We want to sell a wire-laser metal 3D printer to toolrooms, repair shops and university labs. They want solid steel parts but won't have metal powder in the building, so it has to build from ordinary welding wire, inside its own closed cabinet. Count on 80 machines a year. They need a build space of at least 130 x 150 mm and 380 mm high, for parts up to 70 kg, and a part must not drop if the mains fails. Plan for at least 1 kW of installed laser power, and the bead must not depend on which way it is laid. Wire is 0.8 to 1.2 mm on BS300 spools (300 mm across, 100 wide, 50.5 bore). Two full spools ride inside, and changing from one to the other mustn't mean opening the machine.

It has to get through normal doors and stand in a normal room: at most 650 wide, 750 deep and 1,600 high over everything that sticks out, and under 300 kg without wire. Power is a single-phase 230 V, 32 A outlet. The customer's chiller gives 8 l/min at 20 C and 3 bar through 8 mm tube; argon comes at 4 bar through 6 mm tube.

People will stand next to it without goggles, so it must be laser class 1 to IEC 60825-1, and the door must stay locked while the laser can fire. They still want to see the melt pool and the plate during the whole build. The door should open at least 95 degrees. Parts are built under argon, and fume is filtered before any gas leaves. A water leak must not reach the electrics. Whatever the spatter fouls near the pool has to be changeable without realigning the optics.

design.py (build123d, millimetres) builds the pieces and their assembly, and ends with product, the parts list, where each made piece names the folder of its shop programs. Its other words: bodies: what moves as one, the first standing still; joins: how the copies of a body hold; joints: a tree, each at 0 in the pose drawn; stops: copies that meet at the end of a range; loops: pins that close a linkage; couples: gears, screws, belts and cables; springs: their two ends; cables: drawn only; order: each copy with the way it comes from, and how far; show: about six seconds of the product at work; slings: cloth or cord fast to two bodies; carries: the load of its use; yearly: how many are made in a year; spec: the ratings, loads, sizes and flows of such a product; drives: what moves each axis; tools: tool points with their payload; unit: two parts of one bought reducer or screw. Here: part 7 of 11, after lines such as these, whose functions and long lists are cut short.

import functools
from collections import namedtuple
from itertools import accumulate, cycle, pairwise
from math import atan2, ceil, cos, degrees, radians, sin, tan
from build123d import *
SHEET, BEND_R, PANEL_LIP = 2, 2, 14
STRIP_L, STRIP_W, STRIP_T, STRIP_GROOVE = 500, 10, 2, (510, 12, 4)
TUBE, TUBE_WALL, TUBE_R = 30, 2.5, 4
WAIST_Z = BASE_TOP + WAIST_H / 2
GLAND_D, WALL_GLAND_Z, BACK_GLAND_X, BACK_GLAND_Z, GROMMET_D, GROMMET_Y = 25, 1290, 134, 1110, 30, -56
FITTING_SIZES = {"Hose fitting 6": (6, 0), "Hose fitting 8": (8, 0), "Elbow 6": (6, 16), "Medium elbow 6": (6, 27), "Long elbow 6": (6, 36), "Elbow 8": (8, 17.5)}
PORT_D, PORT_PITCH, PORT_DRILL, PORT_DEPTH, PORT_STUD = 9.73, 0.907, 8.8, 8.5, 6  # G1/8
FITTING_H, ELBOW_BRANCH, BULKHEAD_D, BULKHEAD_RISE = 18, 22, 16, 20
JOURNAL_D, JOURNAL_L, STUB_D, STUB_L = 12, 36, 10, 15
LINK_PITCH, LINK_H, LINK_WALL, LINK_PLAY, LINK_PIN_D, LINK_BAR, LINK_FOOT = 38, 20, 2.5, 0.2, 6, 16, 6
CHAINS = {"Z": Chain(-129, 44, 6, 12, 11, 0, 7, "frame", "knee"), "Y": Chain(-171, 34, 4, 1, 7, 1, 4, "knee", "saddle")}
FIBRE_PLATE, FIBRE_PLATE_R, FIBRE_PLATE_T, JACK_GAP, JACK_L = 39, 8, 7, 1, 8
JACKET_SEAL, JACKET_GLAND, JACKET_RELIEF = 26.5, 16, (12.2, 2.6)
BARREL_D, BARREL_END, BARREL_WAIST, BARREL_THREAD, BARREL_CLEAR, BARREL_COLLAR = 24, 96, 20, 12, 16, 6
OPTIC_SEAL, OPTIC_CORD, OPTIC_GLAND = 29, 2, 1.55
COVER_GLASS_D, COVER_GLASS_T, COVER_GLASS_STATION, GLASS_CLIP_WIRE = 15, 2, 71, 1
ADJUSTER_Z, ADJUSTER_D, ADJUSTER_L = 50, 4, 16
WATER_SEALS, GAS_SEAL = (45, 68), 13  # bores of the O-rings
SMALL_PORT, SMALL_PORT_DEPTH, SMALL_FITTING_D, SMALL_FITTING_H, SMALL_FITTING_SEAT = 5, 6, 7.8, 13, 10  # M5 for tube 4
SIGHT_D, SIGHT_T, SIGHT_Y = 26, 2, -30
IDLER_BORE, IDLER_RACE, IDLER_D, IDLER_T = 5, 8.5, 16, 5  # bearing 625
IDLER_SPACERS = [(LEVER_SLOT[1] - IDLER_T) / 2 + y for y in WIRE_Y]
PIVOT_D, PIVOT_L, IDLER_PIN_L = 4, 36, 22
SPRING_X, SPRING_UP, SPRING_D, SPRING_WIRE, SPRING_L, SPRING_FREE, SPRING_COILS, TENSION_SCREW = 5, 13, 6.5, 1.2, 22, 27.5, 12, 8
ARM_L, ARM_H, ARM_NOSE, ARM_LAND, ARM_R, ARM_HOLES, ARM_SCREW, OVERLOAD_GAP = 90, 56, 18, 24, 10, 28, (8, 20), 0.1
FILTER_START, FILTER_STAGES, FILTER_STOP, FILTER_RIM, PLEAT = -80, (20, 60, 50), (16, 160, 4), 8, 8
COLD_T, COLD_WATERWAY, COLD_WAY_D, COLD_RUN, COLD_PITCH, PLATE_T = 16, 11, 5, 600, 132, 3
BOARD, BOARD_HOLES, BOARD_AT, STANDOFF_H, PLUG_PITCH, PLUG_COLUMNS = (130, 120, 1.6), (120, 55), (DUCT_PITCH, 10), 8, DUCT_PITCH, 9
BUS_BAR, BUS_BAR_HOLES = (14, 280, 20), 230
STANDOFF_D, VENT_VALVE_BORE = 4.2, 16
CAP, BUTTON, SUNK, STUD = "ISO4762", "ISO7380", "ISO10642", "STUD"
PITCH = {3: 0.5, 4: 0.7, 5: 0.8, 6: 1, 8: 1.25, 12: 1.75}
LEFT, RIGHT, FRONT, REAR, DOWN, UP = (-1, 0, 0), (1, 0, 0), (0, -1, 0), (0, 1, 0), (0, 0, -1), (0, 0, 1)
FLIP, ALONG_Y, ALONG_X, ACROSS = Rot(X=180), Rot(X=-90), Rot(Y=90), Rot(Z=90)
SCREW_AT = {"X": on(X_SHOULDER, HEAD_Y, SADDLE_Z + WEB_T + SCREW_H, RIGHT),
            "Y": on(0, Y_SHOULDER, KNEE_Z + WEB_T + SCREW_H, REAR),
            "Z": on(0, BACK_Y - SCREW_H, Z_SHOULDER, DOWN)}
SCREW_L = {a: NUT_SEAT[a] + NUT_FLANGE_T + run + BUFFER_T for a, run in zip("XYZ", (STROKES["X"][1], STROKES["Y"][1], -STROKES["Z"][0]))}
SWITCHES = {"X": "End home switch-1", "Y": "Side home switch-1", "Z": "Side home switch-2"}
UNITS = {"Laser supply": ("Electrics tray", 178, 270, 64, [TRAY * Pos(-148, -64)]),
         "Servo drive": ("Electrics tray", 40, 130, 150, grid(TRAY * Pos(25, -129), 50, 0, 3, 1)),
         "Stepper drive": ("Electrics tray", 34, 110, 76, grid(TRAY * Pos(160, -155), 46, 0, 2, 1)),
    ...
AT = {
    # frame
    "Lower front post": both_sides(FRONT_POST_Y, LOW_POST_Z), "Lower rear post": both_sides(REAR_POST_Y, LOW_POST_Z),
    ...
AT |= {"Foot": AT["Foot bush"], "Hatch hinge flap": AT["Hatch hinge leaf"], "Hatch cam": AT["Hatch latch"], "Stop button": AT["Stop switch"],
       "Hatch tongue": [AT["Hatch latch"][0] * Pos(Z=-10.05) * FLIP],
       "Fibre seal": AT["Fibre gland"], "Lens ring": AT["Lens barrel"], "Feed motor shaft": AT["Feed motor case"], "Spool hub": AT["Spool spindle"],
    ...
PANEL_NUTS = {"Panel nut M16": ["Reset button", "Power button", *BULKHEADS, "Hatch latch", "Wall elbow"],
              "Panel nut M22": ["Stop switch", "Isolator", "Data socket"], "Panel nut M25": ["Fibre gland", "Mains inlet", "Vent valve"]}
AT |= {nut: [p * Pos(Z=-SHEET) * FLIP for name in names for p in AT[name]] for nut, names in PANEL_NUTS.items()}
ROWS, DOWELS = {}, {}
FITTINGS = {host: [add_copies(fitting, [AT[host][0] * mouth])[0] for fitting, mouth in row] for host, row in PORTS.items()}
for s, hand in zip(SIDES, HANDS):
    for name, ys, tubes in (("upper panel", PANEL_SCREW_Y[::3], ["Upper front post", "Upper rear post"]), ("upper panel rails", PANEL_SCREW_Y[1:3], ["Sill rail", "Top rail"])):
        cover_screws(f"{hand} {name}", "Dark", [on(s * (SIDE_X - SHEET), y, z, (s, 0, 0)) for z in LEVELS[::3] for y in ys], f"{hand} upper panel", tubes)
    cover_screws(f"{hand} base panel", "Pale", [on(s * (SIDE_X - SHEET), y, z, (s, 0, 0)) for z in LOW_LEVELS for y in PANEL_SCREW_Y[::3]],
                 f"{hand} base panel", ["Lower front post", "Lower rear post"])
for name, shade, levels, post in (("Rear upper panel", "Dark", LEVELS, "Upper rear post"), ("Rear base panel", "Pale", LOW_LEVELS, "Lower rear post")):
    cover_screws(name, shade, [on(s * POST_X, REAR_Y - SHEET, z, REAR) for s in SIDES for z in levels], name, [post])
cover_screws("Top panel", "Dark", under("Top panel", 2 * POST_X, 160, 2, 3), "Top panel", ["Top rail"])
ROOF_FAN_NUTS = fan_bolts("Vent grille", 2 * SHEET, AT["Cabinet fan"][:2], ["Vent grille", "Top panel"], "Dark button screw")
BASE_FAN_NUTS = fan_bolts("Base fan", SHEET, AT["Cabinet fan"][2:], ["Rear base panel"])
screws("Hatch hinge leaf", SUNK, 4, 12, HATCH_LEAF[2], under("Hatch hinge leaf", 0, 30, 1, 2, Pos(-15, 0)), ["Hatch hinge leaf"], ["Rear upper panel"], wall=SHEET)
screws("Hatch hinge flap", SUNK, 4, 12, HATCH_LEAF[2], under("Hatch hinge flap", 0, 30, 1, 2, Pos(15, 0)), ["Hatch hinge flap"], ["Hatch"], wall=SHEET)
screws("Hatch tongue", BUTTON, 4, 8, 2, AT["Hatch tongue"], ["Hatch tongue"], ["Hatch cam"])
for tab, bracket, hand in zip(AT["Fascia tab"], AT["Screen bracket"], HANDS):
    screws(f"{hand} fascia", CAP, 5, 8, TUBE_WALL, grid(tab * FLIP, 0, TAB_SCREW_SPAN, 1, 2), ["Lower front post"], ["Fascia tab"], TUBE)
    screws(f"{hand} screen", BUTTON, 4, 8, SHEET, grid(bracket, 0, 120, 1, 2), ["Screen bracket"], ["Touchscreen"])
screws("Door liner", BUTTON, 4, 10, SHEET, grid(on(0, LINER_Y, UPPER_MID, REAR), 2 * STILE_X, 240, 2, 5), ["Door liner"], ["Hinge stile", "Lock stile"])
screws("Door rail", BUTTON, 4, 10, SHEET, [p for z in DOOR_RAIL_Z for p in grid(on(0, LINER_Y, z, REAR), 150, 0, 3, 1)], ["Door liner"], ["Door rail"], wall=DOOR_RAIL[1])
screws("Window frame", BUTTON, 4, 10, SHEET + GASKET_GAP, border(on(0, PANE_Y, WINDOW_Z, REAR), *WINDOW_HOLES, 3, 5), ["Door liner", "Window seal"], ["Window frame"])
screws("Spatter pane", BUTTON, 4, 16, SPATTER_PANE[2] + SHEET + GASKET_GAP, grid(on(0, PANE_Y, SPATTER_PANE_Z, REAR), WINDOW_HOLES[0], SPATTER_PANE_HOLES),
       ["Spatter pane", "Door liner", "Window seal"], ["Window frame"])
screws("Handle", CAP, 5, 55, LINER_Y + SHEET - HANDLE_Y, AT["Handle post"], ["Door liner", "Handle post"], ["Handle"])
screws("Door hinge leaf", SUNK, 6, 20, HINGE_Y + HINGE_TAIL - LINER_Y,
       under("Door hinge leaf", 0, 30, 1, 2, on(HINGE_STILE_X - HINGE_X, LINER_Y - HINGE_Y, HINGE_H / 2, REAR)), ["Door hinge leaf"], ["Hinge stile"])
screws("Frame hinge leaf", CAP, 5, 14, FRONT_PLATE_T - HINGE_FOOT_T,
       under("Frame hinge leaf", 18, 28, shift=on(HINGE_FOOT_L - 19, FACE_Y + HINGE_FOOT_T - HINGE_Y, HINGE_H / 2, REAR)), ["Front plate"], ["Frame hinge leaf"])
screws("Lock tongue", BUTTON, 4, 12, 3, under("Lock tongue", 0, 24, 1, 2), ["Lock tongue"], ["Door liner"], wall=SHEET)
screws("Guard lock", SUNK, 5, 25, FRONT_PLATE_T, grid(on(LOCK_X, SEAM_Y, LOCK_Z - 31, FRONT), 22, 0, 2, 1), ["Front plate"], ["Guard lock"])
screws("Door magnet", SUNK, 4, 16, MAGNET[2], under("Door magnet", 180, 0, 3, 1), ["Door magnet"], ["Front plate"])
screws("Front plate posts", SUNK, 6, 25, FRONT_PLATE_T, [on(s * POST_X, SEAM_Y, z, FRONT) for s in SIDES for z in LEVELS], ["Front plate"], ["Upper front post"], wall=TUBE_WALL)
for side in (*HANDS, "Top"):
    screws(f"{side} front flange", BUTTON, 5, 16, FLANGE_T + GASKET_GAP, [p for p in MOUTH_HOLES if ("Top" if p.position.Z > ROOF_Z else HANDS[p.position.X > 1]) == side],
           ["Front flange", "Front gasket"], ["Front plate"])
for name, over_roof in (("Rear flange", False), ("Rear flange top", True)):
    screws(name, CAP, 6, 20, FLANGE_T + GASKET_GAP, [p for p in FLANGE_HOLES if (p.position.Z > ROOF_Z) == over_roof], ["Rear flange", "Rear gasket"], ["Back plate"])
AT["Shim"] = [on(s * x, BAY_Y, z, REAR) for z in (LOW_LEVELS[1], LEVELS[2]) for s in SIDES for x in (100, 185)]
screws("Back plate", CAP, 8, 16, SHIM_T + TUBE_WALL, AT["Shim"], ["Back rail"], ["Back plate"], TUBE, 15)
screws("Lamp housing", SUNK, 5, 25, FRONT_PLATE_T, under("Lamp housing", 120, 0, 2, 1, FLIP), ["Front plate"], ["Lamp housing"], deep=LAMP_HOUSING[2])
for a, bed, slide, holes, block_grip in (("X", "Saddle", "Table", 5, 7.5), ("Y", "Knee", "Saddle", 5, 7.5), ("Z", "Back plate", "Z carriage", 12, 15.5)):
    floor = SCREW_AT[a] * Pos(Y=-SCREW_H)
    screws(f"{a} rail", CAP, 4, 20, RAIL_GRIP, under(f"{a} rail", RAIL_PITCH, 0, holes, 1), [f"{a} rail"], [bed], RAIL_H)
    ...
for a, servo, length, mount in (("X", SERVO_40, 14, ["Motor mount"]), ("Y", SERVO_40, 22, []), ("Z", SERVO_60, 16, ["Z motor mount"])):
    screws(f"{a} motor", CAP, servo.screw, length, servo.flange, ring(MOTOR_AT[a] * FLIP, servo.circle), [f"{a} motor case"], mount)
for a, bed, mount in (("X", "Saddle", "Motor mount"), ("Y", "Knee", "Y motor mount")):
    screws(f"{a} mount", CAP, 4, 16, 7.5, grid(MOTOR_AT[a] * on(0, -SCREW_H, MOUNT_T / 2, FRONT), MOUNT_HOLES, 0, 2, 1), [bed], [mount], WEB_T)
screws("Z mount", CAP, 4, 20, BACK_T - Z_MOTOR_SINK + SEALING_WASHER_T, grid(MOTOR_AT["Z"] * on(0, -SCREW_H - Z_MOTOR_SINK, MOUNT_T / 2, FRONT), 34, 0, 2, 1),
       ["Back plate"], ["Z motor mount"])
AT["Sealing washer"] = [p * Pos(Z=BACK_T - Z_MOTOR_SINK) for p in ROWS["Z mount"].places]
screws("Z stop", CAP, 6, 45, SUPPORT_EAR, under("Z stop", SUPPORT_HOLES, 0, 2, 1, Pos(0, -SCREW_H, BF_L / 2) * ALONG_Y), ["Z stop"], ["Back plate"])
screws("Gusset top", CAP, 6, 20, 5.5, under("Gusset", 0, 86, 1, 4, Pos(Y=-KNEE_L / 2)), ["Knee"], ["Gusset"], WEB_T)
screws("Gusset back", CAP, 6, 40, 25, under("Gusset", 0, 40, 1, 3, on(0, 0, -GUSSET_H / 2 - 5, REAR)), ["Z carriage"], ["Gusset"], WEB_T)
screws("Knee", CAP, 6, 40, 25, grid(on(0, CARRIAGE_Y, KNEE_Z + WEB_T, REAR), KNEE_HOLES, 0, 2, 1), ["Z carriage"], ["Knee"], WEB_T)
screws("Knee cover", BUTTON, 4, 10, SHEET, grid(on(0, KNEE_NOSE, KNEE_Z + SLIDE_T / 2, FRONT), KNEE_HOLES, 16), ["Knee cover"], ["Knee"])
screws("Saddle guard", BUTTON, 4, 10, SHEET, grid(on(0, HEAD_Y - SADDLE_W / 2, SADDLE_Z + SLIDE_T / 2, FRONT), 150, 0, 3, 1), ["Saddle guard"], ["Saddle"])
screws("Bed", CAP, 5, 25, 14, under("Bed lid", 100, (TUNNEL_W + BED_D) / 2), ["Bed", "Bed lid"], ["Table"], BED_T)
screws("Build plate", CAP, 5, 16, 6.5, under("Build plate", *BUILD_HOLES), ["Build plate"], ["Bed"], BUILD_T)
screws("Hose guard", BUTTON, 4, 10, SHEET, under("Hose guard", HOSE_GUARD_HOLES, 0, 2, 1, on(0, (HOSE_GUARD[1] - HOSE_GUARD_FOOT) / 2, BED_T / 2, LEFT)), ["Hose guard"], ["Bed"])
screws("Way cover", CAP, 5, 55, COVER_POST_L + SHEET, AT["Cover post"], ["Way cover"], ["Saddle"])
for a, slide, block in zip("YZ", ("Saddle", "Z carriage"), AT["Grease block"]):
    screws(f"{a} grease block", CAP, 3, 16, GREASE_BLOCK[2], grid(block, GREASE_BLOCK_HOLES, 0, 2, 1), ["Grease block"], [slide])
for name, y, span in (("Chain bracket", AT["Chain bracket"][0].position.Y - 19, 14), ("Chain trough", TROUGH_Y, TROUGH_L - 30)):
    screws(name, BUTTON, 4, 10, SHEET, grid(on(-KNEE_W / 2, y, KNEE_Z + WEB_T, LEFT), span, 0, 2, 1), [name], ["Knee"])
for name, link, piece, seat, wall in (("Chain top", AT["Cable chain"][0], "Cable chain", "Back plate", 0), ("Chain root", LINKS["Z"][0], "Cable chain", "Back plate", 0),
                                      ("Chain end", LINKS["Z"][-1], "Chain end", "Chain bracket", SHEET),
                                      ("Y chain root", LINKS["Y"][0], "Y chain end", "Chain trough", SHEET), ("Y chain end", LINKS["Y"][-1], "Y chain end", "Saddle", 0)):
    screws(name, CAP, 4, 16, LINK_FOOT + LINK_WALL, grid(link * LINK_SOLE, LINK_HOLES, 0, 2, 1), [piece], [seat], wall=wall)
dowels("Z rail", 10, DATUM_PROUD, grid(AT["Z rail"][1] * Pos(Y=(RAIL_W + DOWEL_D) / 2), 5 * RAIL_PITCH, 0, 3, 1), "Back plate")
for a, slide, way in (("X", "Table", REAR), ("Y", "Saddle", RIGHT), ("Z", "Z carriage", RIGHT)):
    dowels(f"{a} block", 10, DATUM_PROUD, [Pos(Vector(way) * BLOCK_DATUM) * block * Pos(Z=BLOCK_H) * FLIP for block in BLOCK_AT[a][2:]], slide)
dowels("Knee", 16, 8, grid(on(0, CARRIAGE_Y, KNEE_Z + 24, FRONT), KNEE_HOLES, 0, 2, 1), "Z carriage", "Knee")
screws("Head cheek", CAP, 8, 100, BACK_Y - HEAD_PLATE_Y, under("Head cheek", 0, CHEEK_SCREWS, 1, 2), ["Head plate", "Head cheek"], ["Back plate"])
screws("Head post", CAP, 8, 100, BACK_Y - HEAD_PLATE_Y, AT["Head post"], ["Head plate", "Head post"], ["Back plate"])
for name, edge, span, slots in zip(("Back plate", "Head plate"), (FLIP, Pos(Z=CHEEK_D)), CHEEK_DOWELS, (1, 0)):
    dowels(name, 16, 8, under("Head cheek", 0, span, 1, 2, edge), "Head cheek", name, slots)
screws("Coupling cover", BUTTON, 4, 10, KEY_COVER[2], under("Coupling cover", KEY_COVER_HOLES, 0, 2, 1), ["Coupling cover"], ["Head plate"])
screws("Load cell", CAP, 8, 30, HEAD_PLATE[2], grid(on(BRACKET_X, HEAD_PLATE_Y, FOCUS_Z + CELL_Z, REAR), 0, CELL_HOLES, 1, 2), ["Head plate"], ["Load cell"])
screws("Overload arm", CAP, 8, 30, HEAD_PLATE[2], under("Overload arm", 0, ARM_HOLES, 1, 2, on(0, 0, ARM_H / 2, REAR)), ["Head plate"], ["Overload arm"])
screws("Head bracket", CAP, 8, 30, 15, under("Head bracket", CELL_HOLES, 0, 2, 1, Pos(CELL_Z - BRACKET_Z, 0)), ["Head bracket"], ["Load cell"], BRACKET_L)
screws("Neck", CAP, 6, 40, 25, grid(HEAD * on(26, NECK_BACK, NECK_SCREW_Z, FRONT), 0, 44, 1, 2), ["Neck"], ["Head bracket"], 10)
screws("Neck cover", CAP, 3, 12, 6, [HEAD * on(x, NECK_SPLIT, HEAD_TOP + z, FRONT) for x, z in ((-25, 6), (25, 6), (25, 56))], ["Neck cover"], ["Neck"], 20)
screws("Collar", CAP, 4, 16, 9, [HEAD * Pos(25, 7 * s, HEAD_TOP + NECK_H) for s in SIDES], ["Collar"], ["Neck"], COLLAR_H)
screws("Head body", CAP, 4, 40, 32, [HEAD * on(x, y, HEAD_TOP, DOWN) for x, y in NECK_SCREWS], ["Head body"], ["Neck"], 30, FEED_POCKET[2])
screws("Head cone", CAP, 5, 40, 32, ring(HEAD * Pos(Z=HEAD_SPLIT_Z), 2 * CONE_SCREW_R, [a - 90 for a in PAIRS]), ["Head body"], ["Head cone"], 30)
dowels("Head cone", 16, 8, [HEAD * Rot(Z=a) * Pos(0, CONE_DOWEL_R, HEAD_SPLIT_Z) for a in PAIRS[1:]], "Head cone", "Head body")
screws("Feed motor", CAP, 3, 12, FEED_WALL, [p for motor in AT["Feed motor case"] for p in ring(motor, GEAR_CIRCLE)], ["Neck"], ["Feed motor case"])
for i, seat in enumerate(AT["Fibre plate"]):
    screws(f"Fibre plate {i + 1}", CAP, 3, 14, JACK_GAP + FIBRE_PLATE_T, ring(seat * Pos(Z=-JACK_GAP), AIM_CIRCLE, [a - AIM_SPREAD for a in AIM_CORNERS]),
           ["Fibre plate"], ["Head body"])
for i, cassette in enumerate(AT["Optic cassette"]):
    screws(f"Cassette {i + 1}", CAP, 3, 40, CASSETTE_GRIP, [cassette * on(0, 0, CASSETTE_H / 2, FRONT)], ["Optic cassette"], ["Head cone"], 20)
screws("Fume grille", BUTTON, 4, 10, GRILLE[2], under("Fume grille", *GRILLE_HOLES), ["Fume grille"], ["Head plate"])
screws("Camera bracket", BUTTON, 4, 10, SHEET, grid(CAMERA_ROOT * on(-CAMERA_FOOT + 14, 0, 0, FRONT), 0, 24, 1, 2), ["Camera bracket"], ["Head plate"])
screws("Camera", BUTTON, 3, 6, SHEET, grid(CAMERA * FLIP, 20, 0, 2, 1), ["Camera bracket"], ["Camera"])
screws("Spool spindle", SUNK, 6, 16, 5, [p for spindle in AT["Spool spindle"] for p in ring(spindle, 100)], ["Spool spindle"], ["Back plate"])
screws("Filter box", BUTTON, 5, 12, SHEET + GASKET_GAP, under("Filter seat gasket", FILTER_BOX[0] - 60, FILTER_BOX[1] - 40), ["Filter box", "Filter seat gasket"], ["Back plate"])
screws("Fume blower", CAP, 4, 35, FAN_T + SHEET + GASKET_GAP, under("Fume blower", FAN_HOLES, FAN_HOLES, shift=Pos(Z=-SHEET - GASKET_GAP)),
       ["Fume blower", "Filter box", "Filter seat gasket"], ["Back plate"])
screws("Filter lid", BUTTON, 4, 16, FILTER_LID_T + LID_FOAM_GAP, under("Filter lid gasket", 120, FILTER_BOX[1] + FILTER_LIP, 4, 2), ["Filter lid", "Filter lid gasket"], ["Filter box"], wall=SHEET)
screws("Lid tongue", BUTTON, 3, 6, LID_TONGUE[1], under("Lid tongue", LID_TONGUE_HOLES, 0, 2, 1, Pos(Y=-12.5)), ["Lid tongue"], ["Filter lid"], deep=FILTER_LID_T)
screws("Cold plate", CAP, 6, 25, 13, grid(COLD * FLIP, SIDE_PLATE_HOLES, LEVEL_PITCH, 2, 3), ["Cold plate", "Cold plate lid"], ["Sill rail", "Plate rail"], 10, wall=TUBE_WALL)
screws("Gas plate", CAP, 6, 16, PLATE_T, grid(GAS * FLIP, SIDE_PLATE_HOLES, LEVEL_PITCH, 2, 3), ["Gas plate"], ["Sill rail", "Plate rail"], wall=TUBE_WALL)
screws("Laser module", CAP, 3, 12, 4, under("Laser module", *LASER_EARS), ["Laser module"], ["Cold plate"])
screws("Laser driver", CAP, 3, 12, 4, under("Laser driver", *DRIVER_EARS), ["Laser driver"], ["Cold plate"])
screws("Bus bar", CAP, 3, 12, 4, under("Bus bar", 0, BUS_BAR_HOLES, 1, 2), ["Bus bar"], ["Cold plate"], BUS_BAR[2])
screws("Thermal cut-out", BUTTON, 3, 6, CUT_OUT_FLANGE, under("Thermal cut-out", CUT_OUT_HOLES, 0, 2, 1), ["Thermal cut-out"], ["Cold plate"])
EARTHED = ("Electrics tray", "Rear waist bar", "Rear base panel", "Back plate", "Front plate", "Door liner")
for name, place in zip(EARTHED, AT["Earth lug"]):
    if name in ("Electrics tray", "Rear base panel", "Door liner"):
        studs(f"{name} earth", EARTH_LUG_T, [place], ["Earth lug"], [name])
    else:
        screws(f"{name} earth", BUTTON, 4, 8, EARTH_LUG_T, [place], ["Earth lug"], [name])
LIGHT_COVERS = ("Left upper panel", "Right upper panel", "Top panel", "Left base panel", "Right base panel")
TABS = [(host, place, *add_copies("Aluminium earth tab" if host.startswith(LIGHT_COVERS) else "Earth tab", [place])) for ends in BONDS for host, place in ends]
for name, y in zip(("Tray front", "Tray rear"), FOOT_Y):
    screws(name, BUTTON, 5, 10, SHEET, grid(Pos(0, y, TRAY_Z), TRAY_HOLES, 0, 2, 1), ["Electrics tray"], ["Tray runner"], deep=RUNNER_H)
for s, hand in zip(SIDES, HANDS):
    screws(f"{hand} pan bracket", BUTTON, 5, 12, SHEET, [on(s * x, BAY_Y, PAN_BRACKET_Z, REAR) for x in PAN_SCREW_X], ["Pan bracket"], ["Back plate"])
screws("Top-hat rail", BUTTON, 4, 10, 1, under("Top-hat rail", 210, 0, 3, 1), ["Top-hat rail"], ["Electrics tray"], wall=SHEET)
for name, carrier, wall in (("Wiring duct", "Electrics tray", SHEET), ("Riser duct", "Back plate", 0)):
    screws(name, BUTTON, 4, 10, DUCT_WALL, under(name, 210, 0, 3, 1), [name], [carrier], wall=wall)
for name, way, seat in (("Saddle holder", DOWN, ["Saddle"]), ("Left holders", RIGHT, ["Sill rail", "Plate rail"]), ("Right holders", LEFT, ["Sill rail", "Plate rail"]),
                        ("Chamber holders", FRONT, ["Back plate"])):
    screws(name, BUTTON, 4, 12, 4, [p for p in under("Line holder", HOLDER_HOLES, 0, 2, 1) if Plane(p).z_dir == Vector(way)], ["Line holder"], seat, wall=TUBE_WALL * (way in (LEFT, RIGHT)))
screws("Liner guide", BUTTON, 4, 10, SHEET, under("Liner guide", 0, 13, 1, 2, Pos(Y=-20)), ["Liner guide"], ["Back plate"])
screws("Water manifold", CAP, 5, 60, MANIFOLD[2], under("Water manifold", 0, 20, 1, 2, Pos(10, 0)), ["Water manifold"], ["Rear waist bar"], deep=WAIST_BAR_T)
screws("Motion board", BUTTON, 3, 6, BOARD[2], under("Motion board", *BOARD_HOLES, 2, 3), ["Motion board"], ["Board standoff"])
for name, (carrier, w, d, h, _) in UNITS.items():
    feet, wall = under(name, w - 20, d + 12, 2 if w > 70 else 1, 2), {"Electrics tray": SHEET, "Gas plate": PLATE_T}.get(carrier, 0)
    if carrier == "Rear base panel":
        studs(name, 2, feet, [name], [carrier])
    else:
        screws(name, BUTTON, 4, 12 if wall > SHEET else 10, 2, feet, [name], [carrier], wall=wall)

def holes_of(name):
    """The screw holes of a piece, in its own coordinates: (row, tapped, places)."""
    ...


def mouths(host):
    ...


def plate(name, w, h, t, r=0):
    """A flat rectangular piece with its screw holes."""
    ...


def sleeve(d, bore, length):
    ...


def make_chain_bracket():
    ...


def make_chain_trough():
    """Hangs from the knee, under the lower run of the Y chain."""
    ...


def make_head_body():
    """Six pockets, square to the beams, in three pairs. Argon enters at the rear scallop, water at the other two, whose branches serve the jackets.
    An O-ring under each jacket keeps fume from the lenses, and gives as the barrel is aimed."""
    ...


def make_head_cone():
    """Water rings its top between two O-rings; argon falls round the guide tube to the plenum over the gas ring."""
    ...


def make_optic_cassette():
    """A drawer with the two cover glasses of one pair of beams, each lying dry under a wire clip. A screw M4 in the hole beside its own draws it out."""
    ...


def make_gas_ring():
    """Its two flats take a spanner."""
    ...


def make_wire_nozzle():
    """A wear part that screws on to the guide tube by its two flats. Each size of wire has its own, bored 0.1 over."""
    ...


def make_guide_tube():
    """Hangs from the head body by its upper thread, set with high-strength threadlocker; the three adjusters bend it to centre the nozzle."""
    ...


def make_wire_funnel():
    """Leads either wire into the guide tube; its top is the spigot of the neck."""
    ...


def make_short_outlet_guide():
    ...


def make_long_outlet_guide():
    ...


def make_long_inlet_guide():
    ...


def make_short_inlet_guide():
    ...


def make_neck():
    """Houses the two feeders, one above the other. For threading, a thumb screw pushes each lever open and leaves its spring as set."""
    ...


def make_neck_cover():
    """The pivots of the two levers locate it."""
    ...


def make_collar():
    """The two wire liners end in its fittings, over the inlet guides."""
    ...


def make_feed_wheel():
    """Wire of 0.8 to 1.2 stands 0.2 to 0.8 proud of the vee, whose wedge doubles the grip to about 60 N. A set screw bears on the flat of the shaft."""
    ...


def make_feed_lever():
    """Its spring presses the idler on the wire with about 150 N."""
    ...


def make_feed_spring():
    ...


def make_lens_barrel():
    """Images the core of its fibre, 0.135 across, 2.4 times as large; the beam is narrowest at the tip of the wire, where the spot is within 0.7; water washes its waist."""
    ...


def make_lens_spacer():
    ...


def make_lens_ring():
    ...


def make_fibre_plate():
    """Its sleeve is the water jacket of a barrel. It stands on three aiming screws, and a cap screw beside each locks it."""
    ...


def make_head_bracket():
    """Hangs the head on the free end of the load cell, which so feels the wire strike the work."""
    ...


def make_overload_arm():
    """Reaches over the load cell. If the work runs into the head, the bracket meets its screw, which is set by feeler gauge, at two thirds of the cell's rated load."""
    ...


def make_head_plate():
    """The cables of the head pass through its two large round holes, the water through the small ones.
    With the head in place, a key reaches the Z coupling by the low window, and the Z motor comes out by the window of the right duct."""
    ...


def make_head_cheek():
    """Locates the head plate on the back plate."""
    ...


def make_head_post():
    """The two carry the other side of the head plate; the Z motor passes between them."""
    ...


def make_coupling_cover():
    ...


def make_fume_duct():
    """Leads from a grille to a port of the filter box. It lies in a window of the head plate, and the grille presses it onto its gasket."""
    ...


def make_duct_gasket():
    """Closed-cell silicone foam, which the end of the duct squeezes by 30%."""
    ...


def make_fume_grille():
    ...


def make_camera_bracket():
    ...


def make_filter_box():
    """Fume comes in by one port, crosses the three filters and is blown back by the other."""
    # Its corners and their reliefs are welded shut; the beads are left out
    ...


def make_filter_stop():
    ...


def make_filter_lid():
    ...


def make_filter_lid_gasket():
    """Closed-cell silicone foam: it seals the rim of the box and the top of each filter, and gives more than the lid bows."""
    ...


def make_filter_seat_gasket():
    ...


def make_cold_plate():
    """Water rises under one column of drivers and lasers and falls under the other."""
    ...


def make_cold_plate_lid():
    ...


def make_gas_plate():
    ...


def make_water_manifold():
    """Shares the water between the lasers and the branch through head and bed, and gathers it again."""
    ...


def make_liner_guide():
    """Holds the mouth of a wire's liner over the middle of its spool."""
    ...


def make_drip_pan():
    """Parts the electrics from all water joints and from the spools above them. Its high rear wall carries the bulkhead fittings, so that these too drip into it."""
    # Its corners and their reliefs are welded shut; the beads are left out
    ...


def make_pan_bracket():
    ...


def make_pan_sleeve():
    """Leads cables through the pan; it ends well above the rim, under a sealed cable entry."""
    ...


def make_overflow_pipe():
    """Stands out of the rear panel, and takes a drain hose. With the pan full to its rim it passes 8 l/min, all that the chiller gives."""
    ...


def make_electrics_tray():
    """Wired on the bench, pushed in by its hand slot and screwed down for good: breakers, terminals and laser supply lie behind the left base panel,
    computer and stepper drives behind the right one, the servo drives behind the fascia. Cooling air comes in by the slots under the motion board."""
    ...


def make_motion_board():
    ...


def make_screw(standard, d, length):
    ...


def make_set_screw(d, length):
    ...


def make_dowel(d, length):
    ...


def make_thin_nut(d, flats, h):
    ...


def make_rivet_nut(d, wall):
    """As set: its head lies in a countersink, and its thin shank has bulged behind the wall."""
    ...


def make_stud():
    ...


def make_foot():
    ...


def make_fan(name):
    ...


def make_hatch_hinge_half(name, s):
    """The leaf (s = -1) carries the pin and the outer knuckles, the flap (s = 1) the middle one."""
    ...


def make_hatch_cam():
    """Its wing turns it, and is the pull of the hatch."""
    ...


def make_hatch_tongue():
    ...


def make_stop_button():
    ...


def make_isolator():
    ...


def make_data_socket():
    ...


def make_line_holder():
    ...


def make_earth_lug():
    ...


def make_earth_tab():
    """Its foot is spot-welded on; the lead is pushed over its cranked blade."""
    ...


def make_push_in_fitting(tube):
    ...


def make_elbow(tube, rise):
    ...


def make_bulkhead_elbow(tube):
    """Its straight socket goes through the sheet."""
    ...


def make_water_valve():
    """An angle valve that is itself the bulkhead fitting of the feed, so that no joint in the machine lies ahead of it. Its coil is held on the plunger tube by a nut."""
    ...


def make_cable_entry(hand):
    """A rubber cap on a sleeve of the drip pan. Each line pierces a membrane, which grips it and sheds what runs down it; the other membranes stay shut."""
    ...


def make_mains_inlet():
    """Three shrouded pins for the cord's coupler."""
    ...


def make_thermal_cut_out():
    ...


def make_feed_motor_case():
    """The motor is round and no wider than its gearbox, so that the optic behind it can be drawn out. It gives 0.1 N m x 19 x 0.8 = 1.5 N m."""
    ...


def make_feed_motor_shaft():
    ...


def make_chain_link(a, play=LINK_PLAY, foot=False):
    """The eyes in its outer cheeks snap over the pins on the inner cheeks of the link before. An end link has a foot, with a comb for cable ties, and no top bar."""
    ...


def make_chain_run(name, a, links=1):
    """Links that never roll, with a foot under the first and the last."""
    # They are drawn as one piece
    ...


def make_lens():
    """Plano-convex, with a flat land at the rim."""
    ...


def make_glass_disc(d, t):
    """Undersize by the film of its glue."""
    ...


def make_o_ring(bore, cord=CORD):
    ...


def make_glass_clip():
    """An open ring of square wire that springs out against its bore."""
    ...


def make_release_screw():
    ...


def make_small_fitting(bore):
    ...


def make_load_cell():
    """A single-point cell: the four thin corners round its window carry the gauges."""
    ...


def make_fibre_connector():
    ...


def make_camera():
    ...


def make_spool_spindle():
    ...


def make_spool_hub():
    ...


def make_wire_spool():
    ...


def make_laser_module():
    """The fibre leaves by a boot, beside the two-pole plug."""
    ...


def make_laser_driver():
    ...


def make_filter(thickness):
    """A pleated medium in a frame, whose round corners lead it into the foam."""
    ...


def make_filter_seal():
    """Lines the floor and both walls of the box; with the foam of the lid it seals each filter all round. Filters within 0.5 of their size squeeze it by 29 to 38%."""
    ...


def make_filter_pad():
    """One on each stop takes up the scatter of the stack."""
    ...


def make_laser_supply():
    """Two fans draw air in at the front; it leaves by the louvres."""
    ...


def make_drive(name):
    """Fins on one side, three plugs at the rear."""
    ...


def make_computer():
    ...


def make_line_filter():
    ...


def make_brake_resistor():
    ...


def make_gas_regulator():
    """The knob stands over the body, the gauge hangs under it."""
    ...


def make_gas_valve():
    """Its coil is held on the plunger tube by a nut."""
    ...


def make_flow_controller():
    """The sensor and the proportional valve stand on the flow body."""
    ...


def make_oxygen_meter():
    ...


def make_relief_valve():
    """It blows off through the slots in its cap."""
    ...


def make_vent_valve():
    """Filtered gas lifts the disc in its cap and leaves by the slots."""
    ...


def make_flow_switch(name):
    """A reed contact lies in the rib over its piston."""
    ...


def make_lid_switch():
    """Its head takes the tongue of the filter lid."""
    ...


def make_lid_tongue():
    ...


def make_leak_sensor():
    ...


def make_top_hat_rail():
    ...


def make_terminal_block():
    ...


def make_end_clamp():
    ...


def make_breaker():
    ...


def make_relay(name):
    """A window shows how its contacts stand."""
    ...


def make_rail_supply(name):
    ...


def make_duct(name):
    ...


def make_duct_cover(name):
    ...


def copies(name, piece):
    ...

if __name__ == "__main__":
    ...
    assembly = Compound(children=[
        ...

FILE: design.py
        AT["Cable chain"][0] * make_chain_run("Cable chain", "Z", CHAINS["Z"].fixed),  # Cable chain-1
        *copies("Z chain link", make_chain_link("Z")),  # Z chain link
        AT["Chain end"][0] * make_chain_run("Chain end", "Z"),  # Chain end-1
        *copies("Y chain link", make_chain_link("Y")),  # Y chain link
        *copies("Y chain end", make_chain_run("Y chain end", "Y")),  # Y chain end
        AT["Chain trough"][0] * make_chain_trough(),  # Chain trough-1
        AT["Chain bracket"][0] * make_chain_bracket(),  # Chain bracket-1
        AT["Head body"][0] * make_head_body(),  # Head body-1
        AT["Head cone"][0] * make_head_cone(),  # Head cone-1
        AT["Gas ring"][0] * make_gas_ring(),  # Gas ring-1
        AT["Wire nozzle"][0] * make_wire_nozzle(),  # Wire nozzle-1
        AT["Guide tube"][0] * make_guide_tube(),  # Guide tube-1
        AT["Wire funnel"][0] * make_wire_funnel(),  # Wire funnel-1
        *copies("Optic cassette", make_optic_cassette()),  # Optic cassette
        *copies("Cover glass", make_glass_disc(COVER_GLASS_D, COVER_GLASS_T)),  # Cover glass
        *copies("Glass clip", make_glass_clip()),  # Glass clip
        *copies("Optic seal", make_o_ring(OPTIC_SEAL, OPTIC_CORD)),  # Optic seal
        *copies("Lens barrel", make_lens_barrel()),  # Lens barrel
        *copies("Focusing lens", make_lens()),  # Focusing lens
        *copies("Collimating lens", make_lens()),  # Collimating lens
        *copies("Lens spacer", make_lens_spacer()),  # Lens spacer
        *copies("Fibre plate", make_fibre_plate()),  # Fibre plate
        *copies("Fibre connector", make_fibre_connector()),  # Fibre connector
        AT["Neck"][0] * make_neck(),  # Neck-1
        AT["Neck cover"][0] * make_neck_cover(),  # Neck cover-1
        AT["Collar"][0] * make_collar(),  # Collar-1
        *copies("Feed motor case", make_feed_motor_case()),  # Feed motor case
        *copies("Feed wheel", make_feed_wheel()),  # Feed wheel
        *copies("Feed lever", make_feed_lever()),  # Feed lever
        *copies("Lever pivot", make_dowel(PIVOT_D, PIVOT_L)),  # Lever pivot
        *copies("Idler pin", make_dowel(IDLER_BORE, IDLER_PIN_L)),  # Idler pin
        *copies("Idler inner ring", sleeve(IDLER_RACE, IDLER_BORE, IDLER_T)),  # Idler inner ring
        *copies("Idler outer ring", sleeve(IDLER_D, IDLER_RACE + 0.04, IDLER_T)),  # Idler outer ring
        *copies("Feed spring", make_feed_spring()),  # Feed spring
        *copies("Tension screw", make_set_screw(TENSION_SCREW, TENSION_SCREW)),  # Tension screw
        *copies("Release screw", make_release_screw()),  # Release screw
        AT["Head bracket"][0] * make_head_bracket(),  # Head bracket-1
        AT["Load cell"][0] * make_load_cell(),  # Load cell-1
        AT["Overload arm"][0] * make_overload_arm(),  # Overload arm-1
        AT["Overload screw"][0] * make_set_screw(*ARM_SCREW),  # Overload screw-1
        AT["Short outlet guide"][0] * make_short_outlet_guide(),  # Short outlet guide-1
        AT["Long outlet guide"][0] * make_long_outlet_guide(),  # Long outlet guide-1
        AT["Short inlet guide"][0] * make_short_inlet_guide(),  # Short inlet guide-1
        AT["Long inlet guide"][0] * make_long_inlet_guide(),  # Long inlet guide-1
        *copies("Short idler spacer", sleeve(8, IDLER_BORE + 0.1, IDLER_SPACERS[0])),  # Short idler spacer
        *copies("Long idler spacer", sleeve(8, IDLER_BORE + 0.1, IDLER_SPACERS[1])),  # Long idler spacer
        AT["Sight glass"][0] * make_glass_disc(SIGHT_D, SIGHT_T),  # Sight glass-1
        AT["Gas seal"][0] * make_o_ring(GAS_SEAL),  # Gas seal-1
        AT["Inner water seal"][0] * make_o_ring(WATER_SEALS[0]),  # Inner water seal-1
        AT["Outer water seal"][0] * make_o_ring(WATER_SEALS[1]),  # Outer water seal-1

        *copies("Upper jacket seal", make_o_ring(BARREL_THREAD)),  # Upper jacket seal
        *copies("Lower jacket seal", make_o_ring(JACKET_SEAL)),  # Lower jacket seal
        *copies("Jacket fitting", make_small_fitting(2.5)),  # Jacket fitting
        *copies("Branch fitting", make_small_fitting(2.5)),  # Branch fitting
        *copies("Liner fitting", make_small_fitting(2.5)),  # Liner fitting
        *copies("Aiming screw", make_set_screw(3, JACK_L)),  # Aiming screw
        *copies("Nozzle adjuster", make_set_screw(ADJUSTER_D, ADJUSTER_L)),  # Nozzle adjuster
        AT["Head plate"][0] * make_head_plate(),  # Head plate-1
        AT["Head cheek"][0] * make_head_cheek(),  # Head cheek-1
        *copies("Head post", make_head_post()),  # Head post
        AT["Coupling cover"][0] * make_coupling_cover(),  # Coupling cover-1
        *copies("Fume duct", make_fume_duct()),  # Fume duct
        *copies("Duct gasket", make_duct_gasket()),  # Duct gasket
        *copies("Fume grille", make_fume_grille()),  # Fume grille
        AT["Camera bracket"][0] * make_camera_bracket(),  # Camera bracket-1
        AT["Camera"][0] * make_camera(),  # Camera-1
        *copies("Spool spindle", make_spool_spindle()),  # Spool spindle
        *copies("Wire spool", make_wire_spool()),  # Wire spool
        *copies("Spool nut", sleeve(80, 50, 10)),  # Spool nut
        AT["Filter box"][0] * make_filter_box(),  # Filter box-1
        AT["Filter lid"][0] * make_filter_lid(),  # Filter lid-1
        AT["Lid switch"][0] * make_lid_switch(),  # Lid switch-1
        AT["Lid tongue"][0] * make_lid_tongue(),  # Lid tongue-1
        AT["Filter lid gasket"][0] * make_filter_lid_gasket(),  # Filter lid gasket-1
        AT["Filter seat gasket"][0] * make_filter_seat_gasket(),  # Filter seat gasket-1
        *copies("Filter stop", make_filter_stop()),  # Filter stop
        AT["Filter seal"][0] * make_filter_seal(),  # Filter seal-1
        *copies("Filter pad", make_filter_pad()),  # Filter pad
        AT["Spark filter"][0] * make_filter(FILTER_STAGES[0]),  # Spark filter-1
        AT["Fine filter"][0] * make_filter(FILTER_STAGES[1]),  # Fine filter-1
        AT["Carbon filter"][0] * make_filter(FILTER_STAGES[2]),  # Carbon filter-1
        AT["Fume blower"][0] * make_fan("Fume blower"),  # Fume blower-1
        AT["Vent valve"][0] * make_vent_valve(),  # Vent valve-1
        AT["Cold plate"][0] * make_cold_plate(),  # Cold plate-1
        AT["Cold plate lid"][0] * make_cold_plate_lid(),  # Cold plate lid-1
        AT["Thermal cut-out"][0] * make_thermal_cut_out(),  # Thermal cut-out-1
        *copies("Laser module", make_laser_module()),  # Laser module
        *copies("Laser driver", make_laser_driver()),  # Laser driver
        AT["Gas plate"][0] * make_gas_plate(),  # Gas plate-1
        AT["Electrics tray"][0] * make_electrics_tray(),  # Electrics tray-1
        AT["Drip pan"][0] * make_drip_pan(),  # Drip pan-1
        *copies("Pan bracket", make_pan_bracket()),  # Pan bracket
        *copies("Pan sleeve", make_pan_sleeve()),  # Pan sleeve
        AT["Overflow pipe"][0] * make_overflow_pipe(),  # Overflow pipe-1
        AT["Top-hat rail"][0] * make_top_hat_rail(),  # Top-hat rail-1
        AT["Wiring duct"][0] * make_duct("Wiring duct"),  # Wiring duct-1
        AT["Wiring duct cover"][0] * make_duct_cover("Wiring duct"),  # Wiring duct cover-1
        *copies("Riser duct", make_duct("Riser duct")),  # Riser duct
        *copies("Riser duct cover", make_duct_cover("Riser duct")),  # Riser duct cover
        *copies("Line holder", make_line_holder()),  # Line holder
        *copies("Liner guide", make_liner_guide()),  # Liner guide
        *copies("Guide fitting", make_small_fitting(2.5)),  # Guide fitting
        AT["Water manifold"][0] * make_water_manifold(),  # Water manifold-1
        *copies("Hose fitting 6", make_push_in_fitting(6)),  # Hose fitting 6
        *copies("Hose fitting 8", make_push_in_fitting(8)),  # Hose fitting 8
        *copies("Elbow 6", make_elbow(*FITTING_SIZES["Elbow 6"])),  # Elbow 6
        AT["Medium elbow 6"][0] * make_elbow(*FITTING_SIZES["Medium elbow 6"]),  # Medium elbow 6-1
        *copies("Long elbow 6", make_elbow(*FITTING_SIZES["Long elbow 6"])),  # Long elbow 6
        *copies("Elbow 8", make_elbow(*FITTING_SIZES["Elbow 8"])),  # Elbow 8
        AT["Relief valve"][0] * make_relief_valve(),  # Relief valve-1
        AT["Laser supply"][0] * make_laser_supply(),  # Laser supply-1
        *copies("Servo drive", make_drive("Servo drive")),  # Servo drive
        *copies("Stepper drive", make_drive("Stepper drive")),  # Stepper drive
        AT["Computer"][0] * make_computer(),  # Computer-1
        AT["Line filter"][0] * make_line_filter(),  # Line filter-1
        AT["Brake resistor"][0] * make_brake_resistor(),  # Brake resistor-1
        AT["Gas regulator"][0] * make_gas_regulator(),  # Gas regulator-1
        AT["Gas valve"][0] * make_gas_valve(),  # Gas valve-1
        AT["Flow controller"][0] * make_flow_controller(),  # Flow controller-1
        AT["Flow switch"][0] * make_flow_switch("Flow switch"),  # Flow switch-1
        AT["Head flow switch"][0] * make_flow_switch("Head flow switch"),  # Head flow switch-1
        *copies("Leak sensor", make_leak_sensor()),  # Leak sensor
        AT["Left cable entry"][0] * make_cable_entry("Left"),  # Left cable entry-1
        AT["Right cable entry"][0] * make_cable_entry("Right"),  # Right cable entry-1
        AT["Oxygen meter"][0] * make_oxygen_meter(),  # Oxygen meter-1
        AT["Terminal block"][0] * make_terminal_block(),  # Terminal block-1
        *copies("Breaker", make_breaker()),  # Breaker
        *copies("Contactor", make_relay("Contactor")),  # Contactor
        AT["Safety relay"][0] * make_relay("Safety relay"),  # Safety relay-1
        AT["Control supply"][0] * make_rail_supply("Control supply"),  # Control supply-1
        AT["Motor supply"][0] * make_rail_supply("Motor supply"),  # Motor supply-1
        *copies("End clamp", make_end_clamp()),  # End clamp
        *copies("Board standoff", sleeve(STANDOFF_D, 3, SHEET + STANDOFF_H)),  # Board standoff
        AT["Motion board"][0] * make_motion_board(),  # Motion board-1
        AT["Bus bar"][0] * plate("Bus bar", *BUS_BAR, 2),  # Bus bar-1
        *copies("Earth lug", make_earth_lug()),  # Earth lug
        *copies("Earth tab", make_earth_tab()),  # Earth tab
        *copies("Aluminium earth tab", make_earth_tab()),  # Aluminium earth tab
        AT["Isolator"][0] * make_isolator(),  # Isolator-1
        AT["Mains inlet"][0] * make_mains_inlet(),  # Mains inlet-1
        *copies("Data socket", make_data_socket()),  # Data socket
        AT["Service inlet"][0] * make_bulkhead_elbow(8),  # Service inlet-1
        AT["Water valve"][0] * make_water_valve(),  # Water valve-1
        AT["Gas inlet"][0] * make_bulkhead_elbow(6),  # Gas inlet-1
        *copies("Foot", make_foot()),  # Foot
        *copies("Hatch hinge flap", make_hatch_hinge_half("Hatch hinge flap", 1)),  # Hatch hinge flap
        AT["Hatch cam"][0] * make_hatch_cam(),  # Hatch cam-1
        AT["Hatch tongue"][0] * make_hatch_tongue(),  # Hatch tongue-1
        AT["Stop button"][0] * make_stop_button(),  # Stop button-1
        *copies("Lens ring", make_lens_ring()),  # Lens ring
        *copies("Feed motor shaft", make_feed_motor_shaft()),  # Feed motor shaft
        *copies("Spool hub", make_spool_hub()),  # Spool hub
        *copies("Light strip", plate("Light strip", STRIP_L, STRIP_W, STRIP_T)),  # Light strip
        *copies("Wheel set screw", make_set_screw(3, 4)),  # Wheel set screw
        *copies("Panel nut M16", make_thin_nut(16, 19, 3)),  # Panel nut M16
        *copies("Panel nut M22", make_thin_nut(22, 27, 5)),  # Panel nut M22
        *copies("Panel nut M25", make_thin_nut(GLAND_D, 30, 4)),  # Panel nut M25
        *copies("Rivet nut M4 grip 2", make_rivet_nut(4, SHEET)),  # Rivet nut M4 grip 2
        *copies("Rivet nut M4 grip 2.5", make_rivet_nut(4, TUBE_WALL)),  # Rivet nut M4 grip 2.5
        *copies("Rivet nut M4 grip 3", make_rivet_nut(4, PLATE_T)),  # Rivet nut M4 grip 3
        *copies("Rivet nut M6 grip 2.5", make_rivet_nut(6, TUBE_WALL)),  # Rivet nut M6 grip 2.5
        *copies("Stud M4x8", make_stud()),  # Stud M4x8
        *copies("Button screw M3x6", make_screw(BUTTON, 3, 6)),  # Button screw M3x6
        *copies("Dark button screw M4x12", make_screw(BUTTON, 4, 12)),  # Dark button screw M4x12
        *copies("Pale button screw M4x12", make_screw(BUTTON, 4, 12)),  # Pale button screw M4x12
        *copies("Button screw M4x8", make_screw(BUTTON, 4, 8)),  # Button screw M4x8
        *copies("Button screw M4x10", make_screw(BUTTON, 4, 10)),  # Button screw M4x10
        *copies("Button screw M4x12", make_screw(BUTTON, 4, 12)),  # Button screw M4x12
        *copies("Button screw M4x16", make_screw(BUTTON, 4, 16)),  # Button screw M4x16
        *copies("Button screw M4x35", make_screw(BUTTON, 4, 35)),  # Button screw M4x35
        *copies("Dark button screw M4x35", make_screw(BUTTON, 4, 35)),  # Dark button screw M4x35
        *copies("Button screw M5x10", make_screw(BUTTON, 5, 10)),  # Button screw M5x10
        *copies("Button screw M5x12", make_screw(BUTTON, 5, 12)),  # Button screw M5x12
        *copies("Button screw M5x16", make_screw(BUTTON, 5, 16)),  # Button screw M5x16
        *copies("Cap screw M3x12", make_screw(CAP, 3, 12)),  # Cap screw M3x12
        *copies("Cap screw M3x14", make_screw(CAP, 3, 14)),  # Cap screw M3x14
        *copies("Cap screw M3x16", make_screw(CAP, 3, 16)),  # Cap screw M3x16
        *copies("Cap screw M3x40", make_screw(CAP, 3, 40)),  # Cap screw M3x40
        *copies("Cap screw M4x12", make_screw(CAP, 4, 12)),  # Cap screw M4x12
        *copies("Cap screw M4x14", make_screw(CAP, 4, 14)),  # Cap screw M4x14
        *copies("Cap screw M4x16", make_screw(CAP, 4, 16)),  # Cap screw M4x16
        *copies("Cap screw M4x20", make_screw(CAP, 4, 20)),  # Cap screw M4x20
        *copies("Cap screw M4x22", make_screw(CAP, 4, 22)),  # Cap screw M4x22
        *copies("Cap screw M4x35", make_screw(CAP, 4, 35)),  # Cap screw M4x35
        *copies("Cap screw M4x40", make_screw(CAP, 4, 40)),  # Cap screw M4x40
        *copies("Cap screw M5x8", make_screw(CAP, 5, 8)),  # Cap screw M5x8
        *copies("Cap screw M5x14", make_screw(CAP, 5, 14)),  # Cap screw M5x14
        *copies("Cap screw M5x16", make_screw(CAP, 5, 16)),  # Cap screw M5x16
        *copies("Cap screw M5x20", make_screw(CAP, 5, 20)),  # Cap screw M5x20
        *copies("Cap screw M5x25", make_screw(CAP, 5, 25)),  # Cap screw M5x25
        *copies("Cap screw M5x40", make_screw(CAP, 5, 40)),  # Cap screw M5x40
        *copies("Cap screw M5x55", make_screw(CAP, 5, 55)),  # Cap screw M5x55
        *copies("Cap screw M5x60", make_screw(CAP, 5, 60)),  # Cap screw M5x60
        *copies("Cap screw M6x16", make_screw(CAP, 6, 16)),  # Cap screw M6x16
        *copies("Cap screw M6x20", make_screw(CAP, 6, 20)),  # Cap screw M6x20
        *copies("Cap screw M6x25", make_screw(CAP, 6, 25)),  # Cap screw M6x25
        *copies("Cap screw M6x40", make_screw(CAP, 6, 40)),  # Cap screw M6x40
        *copies("Cap screw M6x45", make_screw(CAP, 6, 45)),  # Cap screw M6x45
        *copies("Cap screw M8x16", make_screw(CAP, 8, 16)),  # Cap screw M8x16
        *copies("Cap screw M8x30", make_screw(CAP, 8, 30)),  # Cap screw M8x30
        *copies("Cap screw M8x100", make_screw(CAP, 8, 100)),  # Cap screw M8x100
        *copies("Countersunk screw M4x12", make_screw(SUNK, 4, 12)),  # Countersunk screw M4x12
        *copies("Countersunk screw M4x16", make_screw(SUNK, 4, 16)),  # Countersunk screw M4x16
        *copies("Countersunk screw M6x20", make_screw(SUNK, 6, 20)),  # Countersunk screw M6x20
        *copies("Countersunk screw M5x25", make_screw(SUNK, 5, 25)),  # Countersunk screw M5x25
        *copies("Countersunk screw M6x16", make_screw(SUNK, 6, 16)),  # Countersunk screw M6x16
        *copies("Countersunk screw M6x25", make_screw(SUNK, 6, 25)),  # Countersunk screw M6x25
    ])


# ================================================================ product
def every(*names):
    """All copies of the pieces named; the name of a copy or a group stands for itself."""
    return [copy for name in names for copy in ([f"{name}-{i + 1}" for i in range(len(AT[name]))] if name in AT else [name])]


def screws_of(*joints):
    return [copy for joint in joints for copy in ROWS[joint].copies]


def inserts_of(*joints):
    return [copy for joint in joints for copy in ROWS[joint].inserts]


def point(place, x=0, y=0, z=0):
    return [round(v, 4) for v in (place * Pos(x, y, z)).position]


def way_of(place):
    return [round(v, 6) for v in Plane(place).z_dir]


def thread(male, d, pitch, z0, z1, place=Pos()):
    return {"male": male, "d": d, "pitch": pitch, "from": point(place, z=z0), "to": point(place, z=z1)}


def made(material, finish, *names):
    return {name: {"folder": name.lower().replace(" ", "_"), "material": material, "finish": finish} for name in names}


def bought(name, what, finish, grams, *threads, **more):
    tapped = [thread(False, row.d, PITCH[row.d], 0, -row.deep, place) for row, tap, places in holes_of(name) if tap for place in places]
    return {name: {"bought": what, "finish": finish, "grams": grams, **({"threads": [*threads, *tapped]} if threads or tapped else {}), **more}}


def bought_alike(names, *details):
    return {name: bought(name, *details)[name] for name in names}


def axis_parts(a, length, motor, case_grams, shaft_grams):
    guide, screw = f"profile rail guide 15 x {length} with two square blocks", f"ball screw 16 x 5 x {SCREW_L[a]:g}"
    return (bought(f"{a} rail", guide, "steel", round(1.45 * length)) | bought(f"{a} block", guide, "steel", 180)
            | bought(f"{a} screw", screw, "steel", round(1.5 * SCREW_L[a]) + 50, thread(True, JOURNAL_D, 1, -22, -JOURNAL_L)) | bought(f"{a} nut", screw, "steel", 190)
            | bought(f"{a} motor case", motor, "black paint", case_grams) | bought(f"{a} motor shaft", motor, "steel", shaft_grams))


def chain_parts(a, grams):
    what = f"energy chain {CHAINS[a].width} x {LINK_H}, pitch {LINK_PITCH}"
    return {name: bought(name, what, "black plastic", grams[name], material="PA6")[name] for name in grams}


def link_bodies(a):
    """The bodies along a chain, from its fixed end to its moving one."""
    return [CHAINS[a].base, *(f"{a.lower()} link {i + 1}" for i in range(CHAINS[a].rolling)), CHAINS[a].carried]


def pairs(how, first, second):
    """Joins copy by copy, or all copies of the first to the only one of the second."""
    a, b = every(first), every(second)
    return [[x, y, how] for x, y in zip(a, b * len(a) if len(b) == 1 else b)]


def butted(rails, posts):
    """Welds each rail to the posts at its ends."""
    def meet(rail, post):
        run = post.position - rail.position
        return abs(Vector(run.X, run.Y).normalized().dot(Plane(rail).z_dir)) > 0.9999 and (rail.position.Z > WAIST_Z) == (post.position.Z > WAIST_Z)

    return [[a, b, "weld"] for rail in rails for a, p in zip(every(rail), AT[rail]) for post in posts for b, q in zip(every(post), AT[post]) if meet(p, q)]


def put(way, travel, *names):
    return {"put": every(*names), "from": list(way), "travel": travel}


def lead_in(name, *moves):
    return {"put": every(name), "path": [list(move) for move in moves]}


def tighten(*joints, out=(), lift=2):
    """The screws of a joint go in together; out are the further moves of their way, where they start inside the machine."""
    moves = {j: Vector(way_of(ROWS[j].places[0])) * (ROWS[j].length + ROWS[j].sunk + lift) for j in joints}
    return [{"put": ROWS[j].copies, "path": [list(leg) for leg in (move, *out)]} if out else put(move.normalized(), round(move.length), *ROWS[j].copies) for j, move in moves.items()]


def set_into(*hosts):
    """Rivet nuts go in from the side of their screws, studs from the other."""
    return [put(way_of(row.places[0] if row.wall else row.places[0] * FLIP), 15, *row.inserts) for row in ROWS.values() if row.inserts and row.into[0] in hosts]


def weld_tabs(*hosts):
    return [put(way_of(place), 10, tab) for host, place, tab in TABS if host in every(*hosts)]


def press_in(joint):
    return put(way_of(DOWELS[joint].places[0]), 20, *DOWELS[joint].copies)


def plug_in(name, travel, back=False):
    """Each copy goes in along its own axis."""
    return [put(way_of(place * FLIP if back else place), travel, copy) for copy, place in zip(every(name), AT[name])]


def mount_through(name, travel=50):
    """A panel fitting from one side, then its nut from the other."""
    nut, names = next(item for item in PANEL_NUTS.items() if name in item[1])
    nuts = dict(zip(every(*names), every(nut)))
    return [step for copy, place in zip(every(name), AT[name]) for step in (put(way_of(place), travel, copy), put(way_of(place * FLIP), 40, nuts[copy]))]


def earth(name):
    i = EARTHED.index(name)
    return [plug_in("Earth lug", 20)[i], *tighten(f"{name} earth")]


def fit_ports(host, travel=10):
    return [put(way_of(AT[host][0] * mouth), travel, fitting) for fitting, mouth in zip(FITTINGS.get(host, []), mouths(host))]


def mount_units(carrier, travel):
    return [step for name, unit in UNITS.items() if unit[0] == carrier for step in (put(way_of(AT[name][0]), travel, name), *tighten(name), *fit_ports(name))]


def group(name, first, *steps):
    return {"group": name, "steps": [{"put": every(*first)}, *steps]}


def screw_drive(a, i):
    """The ball screw is built up with its housing, buffers and bearings, then laid on its bed."""
    far, near, up = way_of(SCREW_AT[a]), way_of(SCREW_AT[a] * FLIP), way_of(SCREW_AT[a] * ALONG_Y)
    stop, direct = ["Z stop"] * (a == "Z"), a != "Y"
    motor = [put(near, 30, f"{a} coupling"), put(near, 30, "Z motor mount" if a == "Z" else "Motor mount"),
             put(near, 40, f"{a} motor case", f"{a} motor shaft"), *tighten(f"{a} motor")] * direct
    return [group(f"{a} screw", [f"{a} screw", f"{a} nut"], put(near, 320, f"Nut housing-{i}"), *tighten(f"{a} nut"),
                  *(put(near, 300, name) for name in (f"Near buffer-{i}", *stop, f"Fixed bearing-{i}", f"Bearing locknut-{i}")),
                  put(far, 30, f"Far buffer-{i}"), put(far, 30, f"Floating bearing-{i}"), *motor),
            put(up, 60, f"@{a} screw"), *[put(REAR, 10, "Sealing washer")] * (a == "Z"), *tighten(f"{a} fixed bearing", f"{a} floating bearing", *stop),
            *tighten(*[f"{a} mount"] * direct, out=[(-80, 0, 0), (0, -300, 0)] * (a == "X")), put(up, 50, SWITCHES[a]), *tighten(f"{a} switch")]


def optic(i):
    out, back = way_of(AT["Lens barrel"][i - 1]), way_of(AT["Lens barrel"][i - 1] * FLIP)
    return [group(f"optic {i}", [f"Lens barrel-{i}"], *(put(back, 30, f"{name}-{i}") for name in ("Collimating lens", "Lens spacer", "Focusing lens", "Lens ring")),
                  put(out, 40, f"Lower jacket seal-{i}", f"Upper jacket seal-{i}"), put(out, 40, f"Fibre plate-{i}"),
                  put(out, 20, f"Fibre connector-{i}", *every("Jacket fitting")[2 * i - 2:2 * i], *every("Aiming screw")[3 * i - 3:3 * i])),
            put(out, 50, f"Optic seal-{i}"), put(out, 80, f"@optic {i}"), *tighten(f"Fibre plate {i}")]


def cassette(i):
    return [group(f"cassette {i}", [f"Optic cassette-{i}"], *(step for name in ("Cover glass", "Glass clip") for step in plug_in(name, 20)[2 * i - 2:2 * i])),
            put(way_of(ROWS[f"Cassette {i}"].places[0]), 60, f"@cassette {i}"), *tighten(f"Cassette {i}")]


def lever(i):
    return [group(f"lever {i}", [f"Feed lever-{i}"], put(LEFT, 20, f"Idler inner ring-{i}", f"Idler outer ring-{i}"),
                  put(LEFT, 20, f"Short idler spacer-{i}", f"Long idler spacer-{i}"), put(FRONT, 30, f"Idler pin-{i}")),
            put(FRONT, 120, f"@lever {i}")]

DARK, PALE, BLACK, BRIGHT, ZINC = "#33373c paint", "#b9bcc2 paint", "black anodise", "stainless steel", "zinc steel"
ALUMINIUM, ALUMINIUM_SHEET = "aluminium 6061-T6", "aluminium 5052-H32"
POSTS = ["Lower front post", "Lower rear post", "Upper front post", "Upper rear post"]
RAILS = ["Side rail", "Sill rail", "Plate rail", "Top rail", "Foot rail", "Cross rail"]
FACETS = ["Left door facet", "Right door facet", "Top door facet", "Bottom door facet"]
GLAND_THREAD, FITTING_THREAD = thread(True, GLAND_D, 1.5, 0, -10), thread(True, PORT_D, PORT_PITCH, 0, -PORT_STUD)
SMALL_THREAD, BULKHEAD_THREAD = thread(True, SMALL_PORT, PITCH[SMALL_PORT], 0, -4), thread(True, BULKHEAD_D, 1, 0, 3 - FITTING_H)

PIECES = {
    **made("mild steel S235", DARK, *POSTS, *RAILS, "Back rail", "Side waist bar", "Rear waist bar", "Foot bush", "Lifting bush", "Hinge stile", "Lock stile", "Door rail", "Armature",
           "Tray runner"),
    **made("steel DC01", DARK, "Fibre guard"),
    **made("steel DC01", DARK, *FACETS, "Door liner", "Rear upper panel", "Vent grille", "Hatch", "Hatch strip"),
    **made("steel DC01", PALE, "Rear base panel", "Fascia", "Left fascia cheek", "Right fascia cheek", "Screen bracket"),
    **made(ALUMINIUM_SHEET, DARK, *LIGHT_COVERS[:3]), **made(ALUMINIUM_SHEET, PALE, *LIGHT_COVERS[3:]),
    **made("mild steel S235", PALE, "Fascia tab"),
    **made("acrylic", "#2a5cff plastic", "Side light band", "End light band", "Sill"),
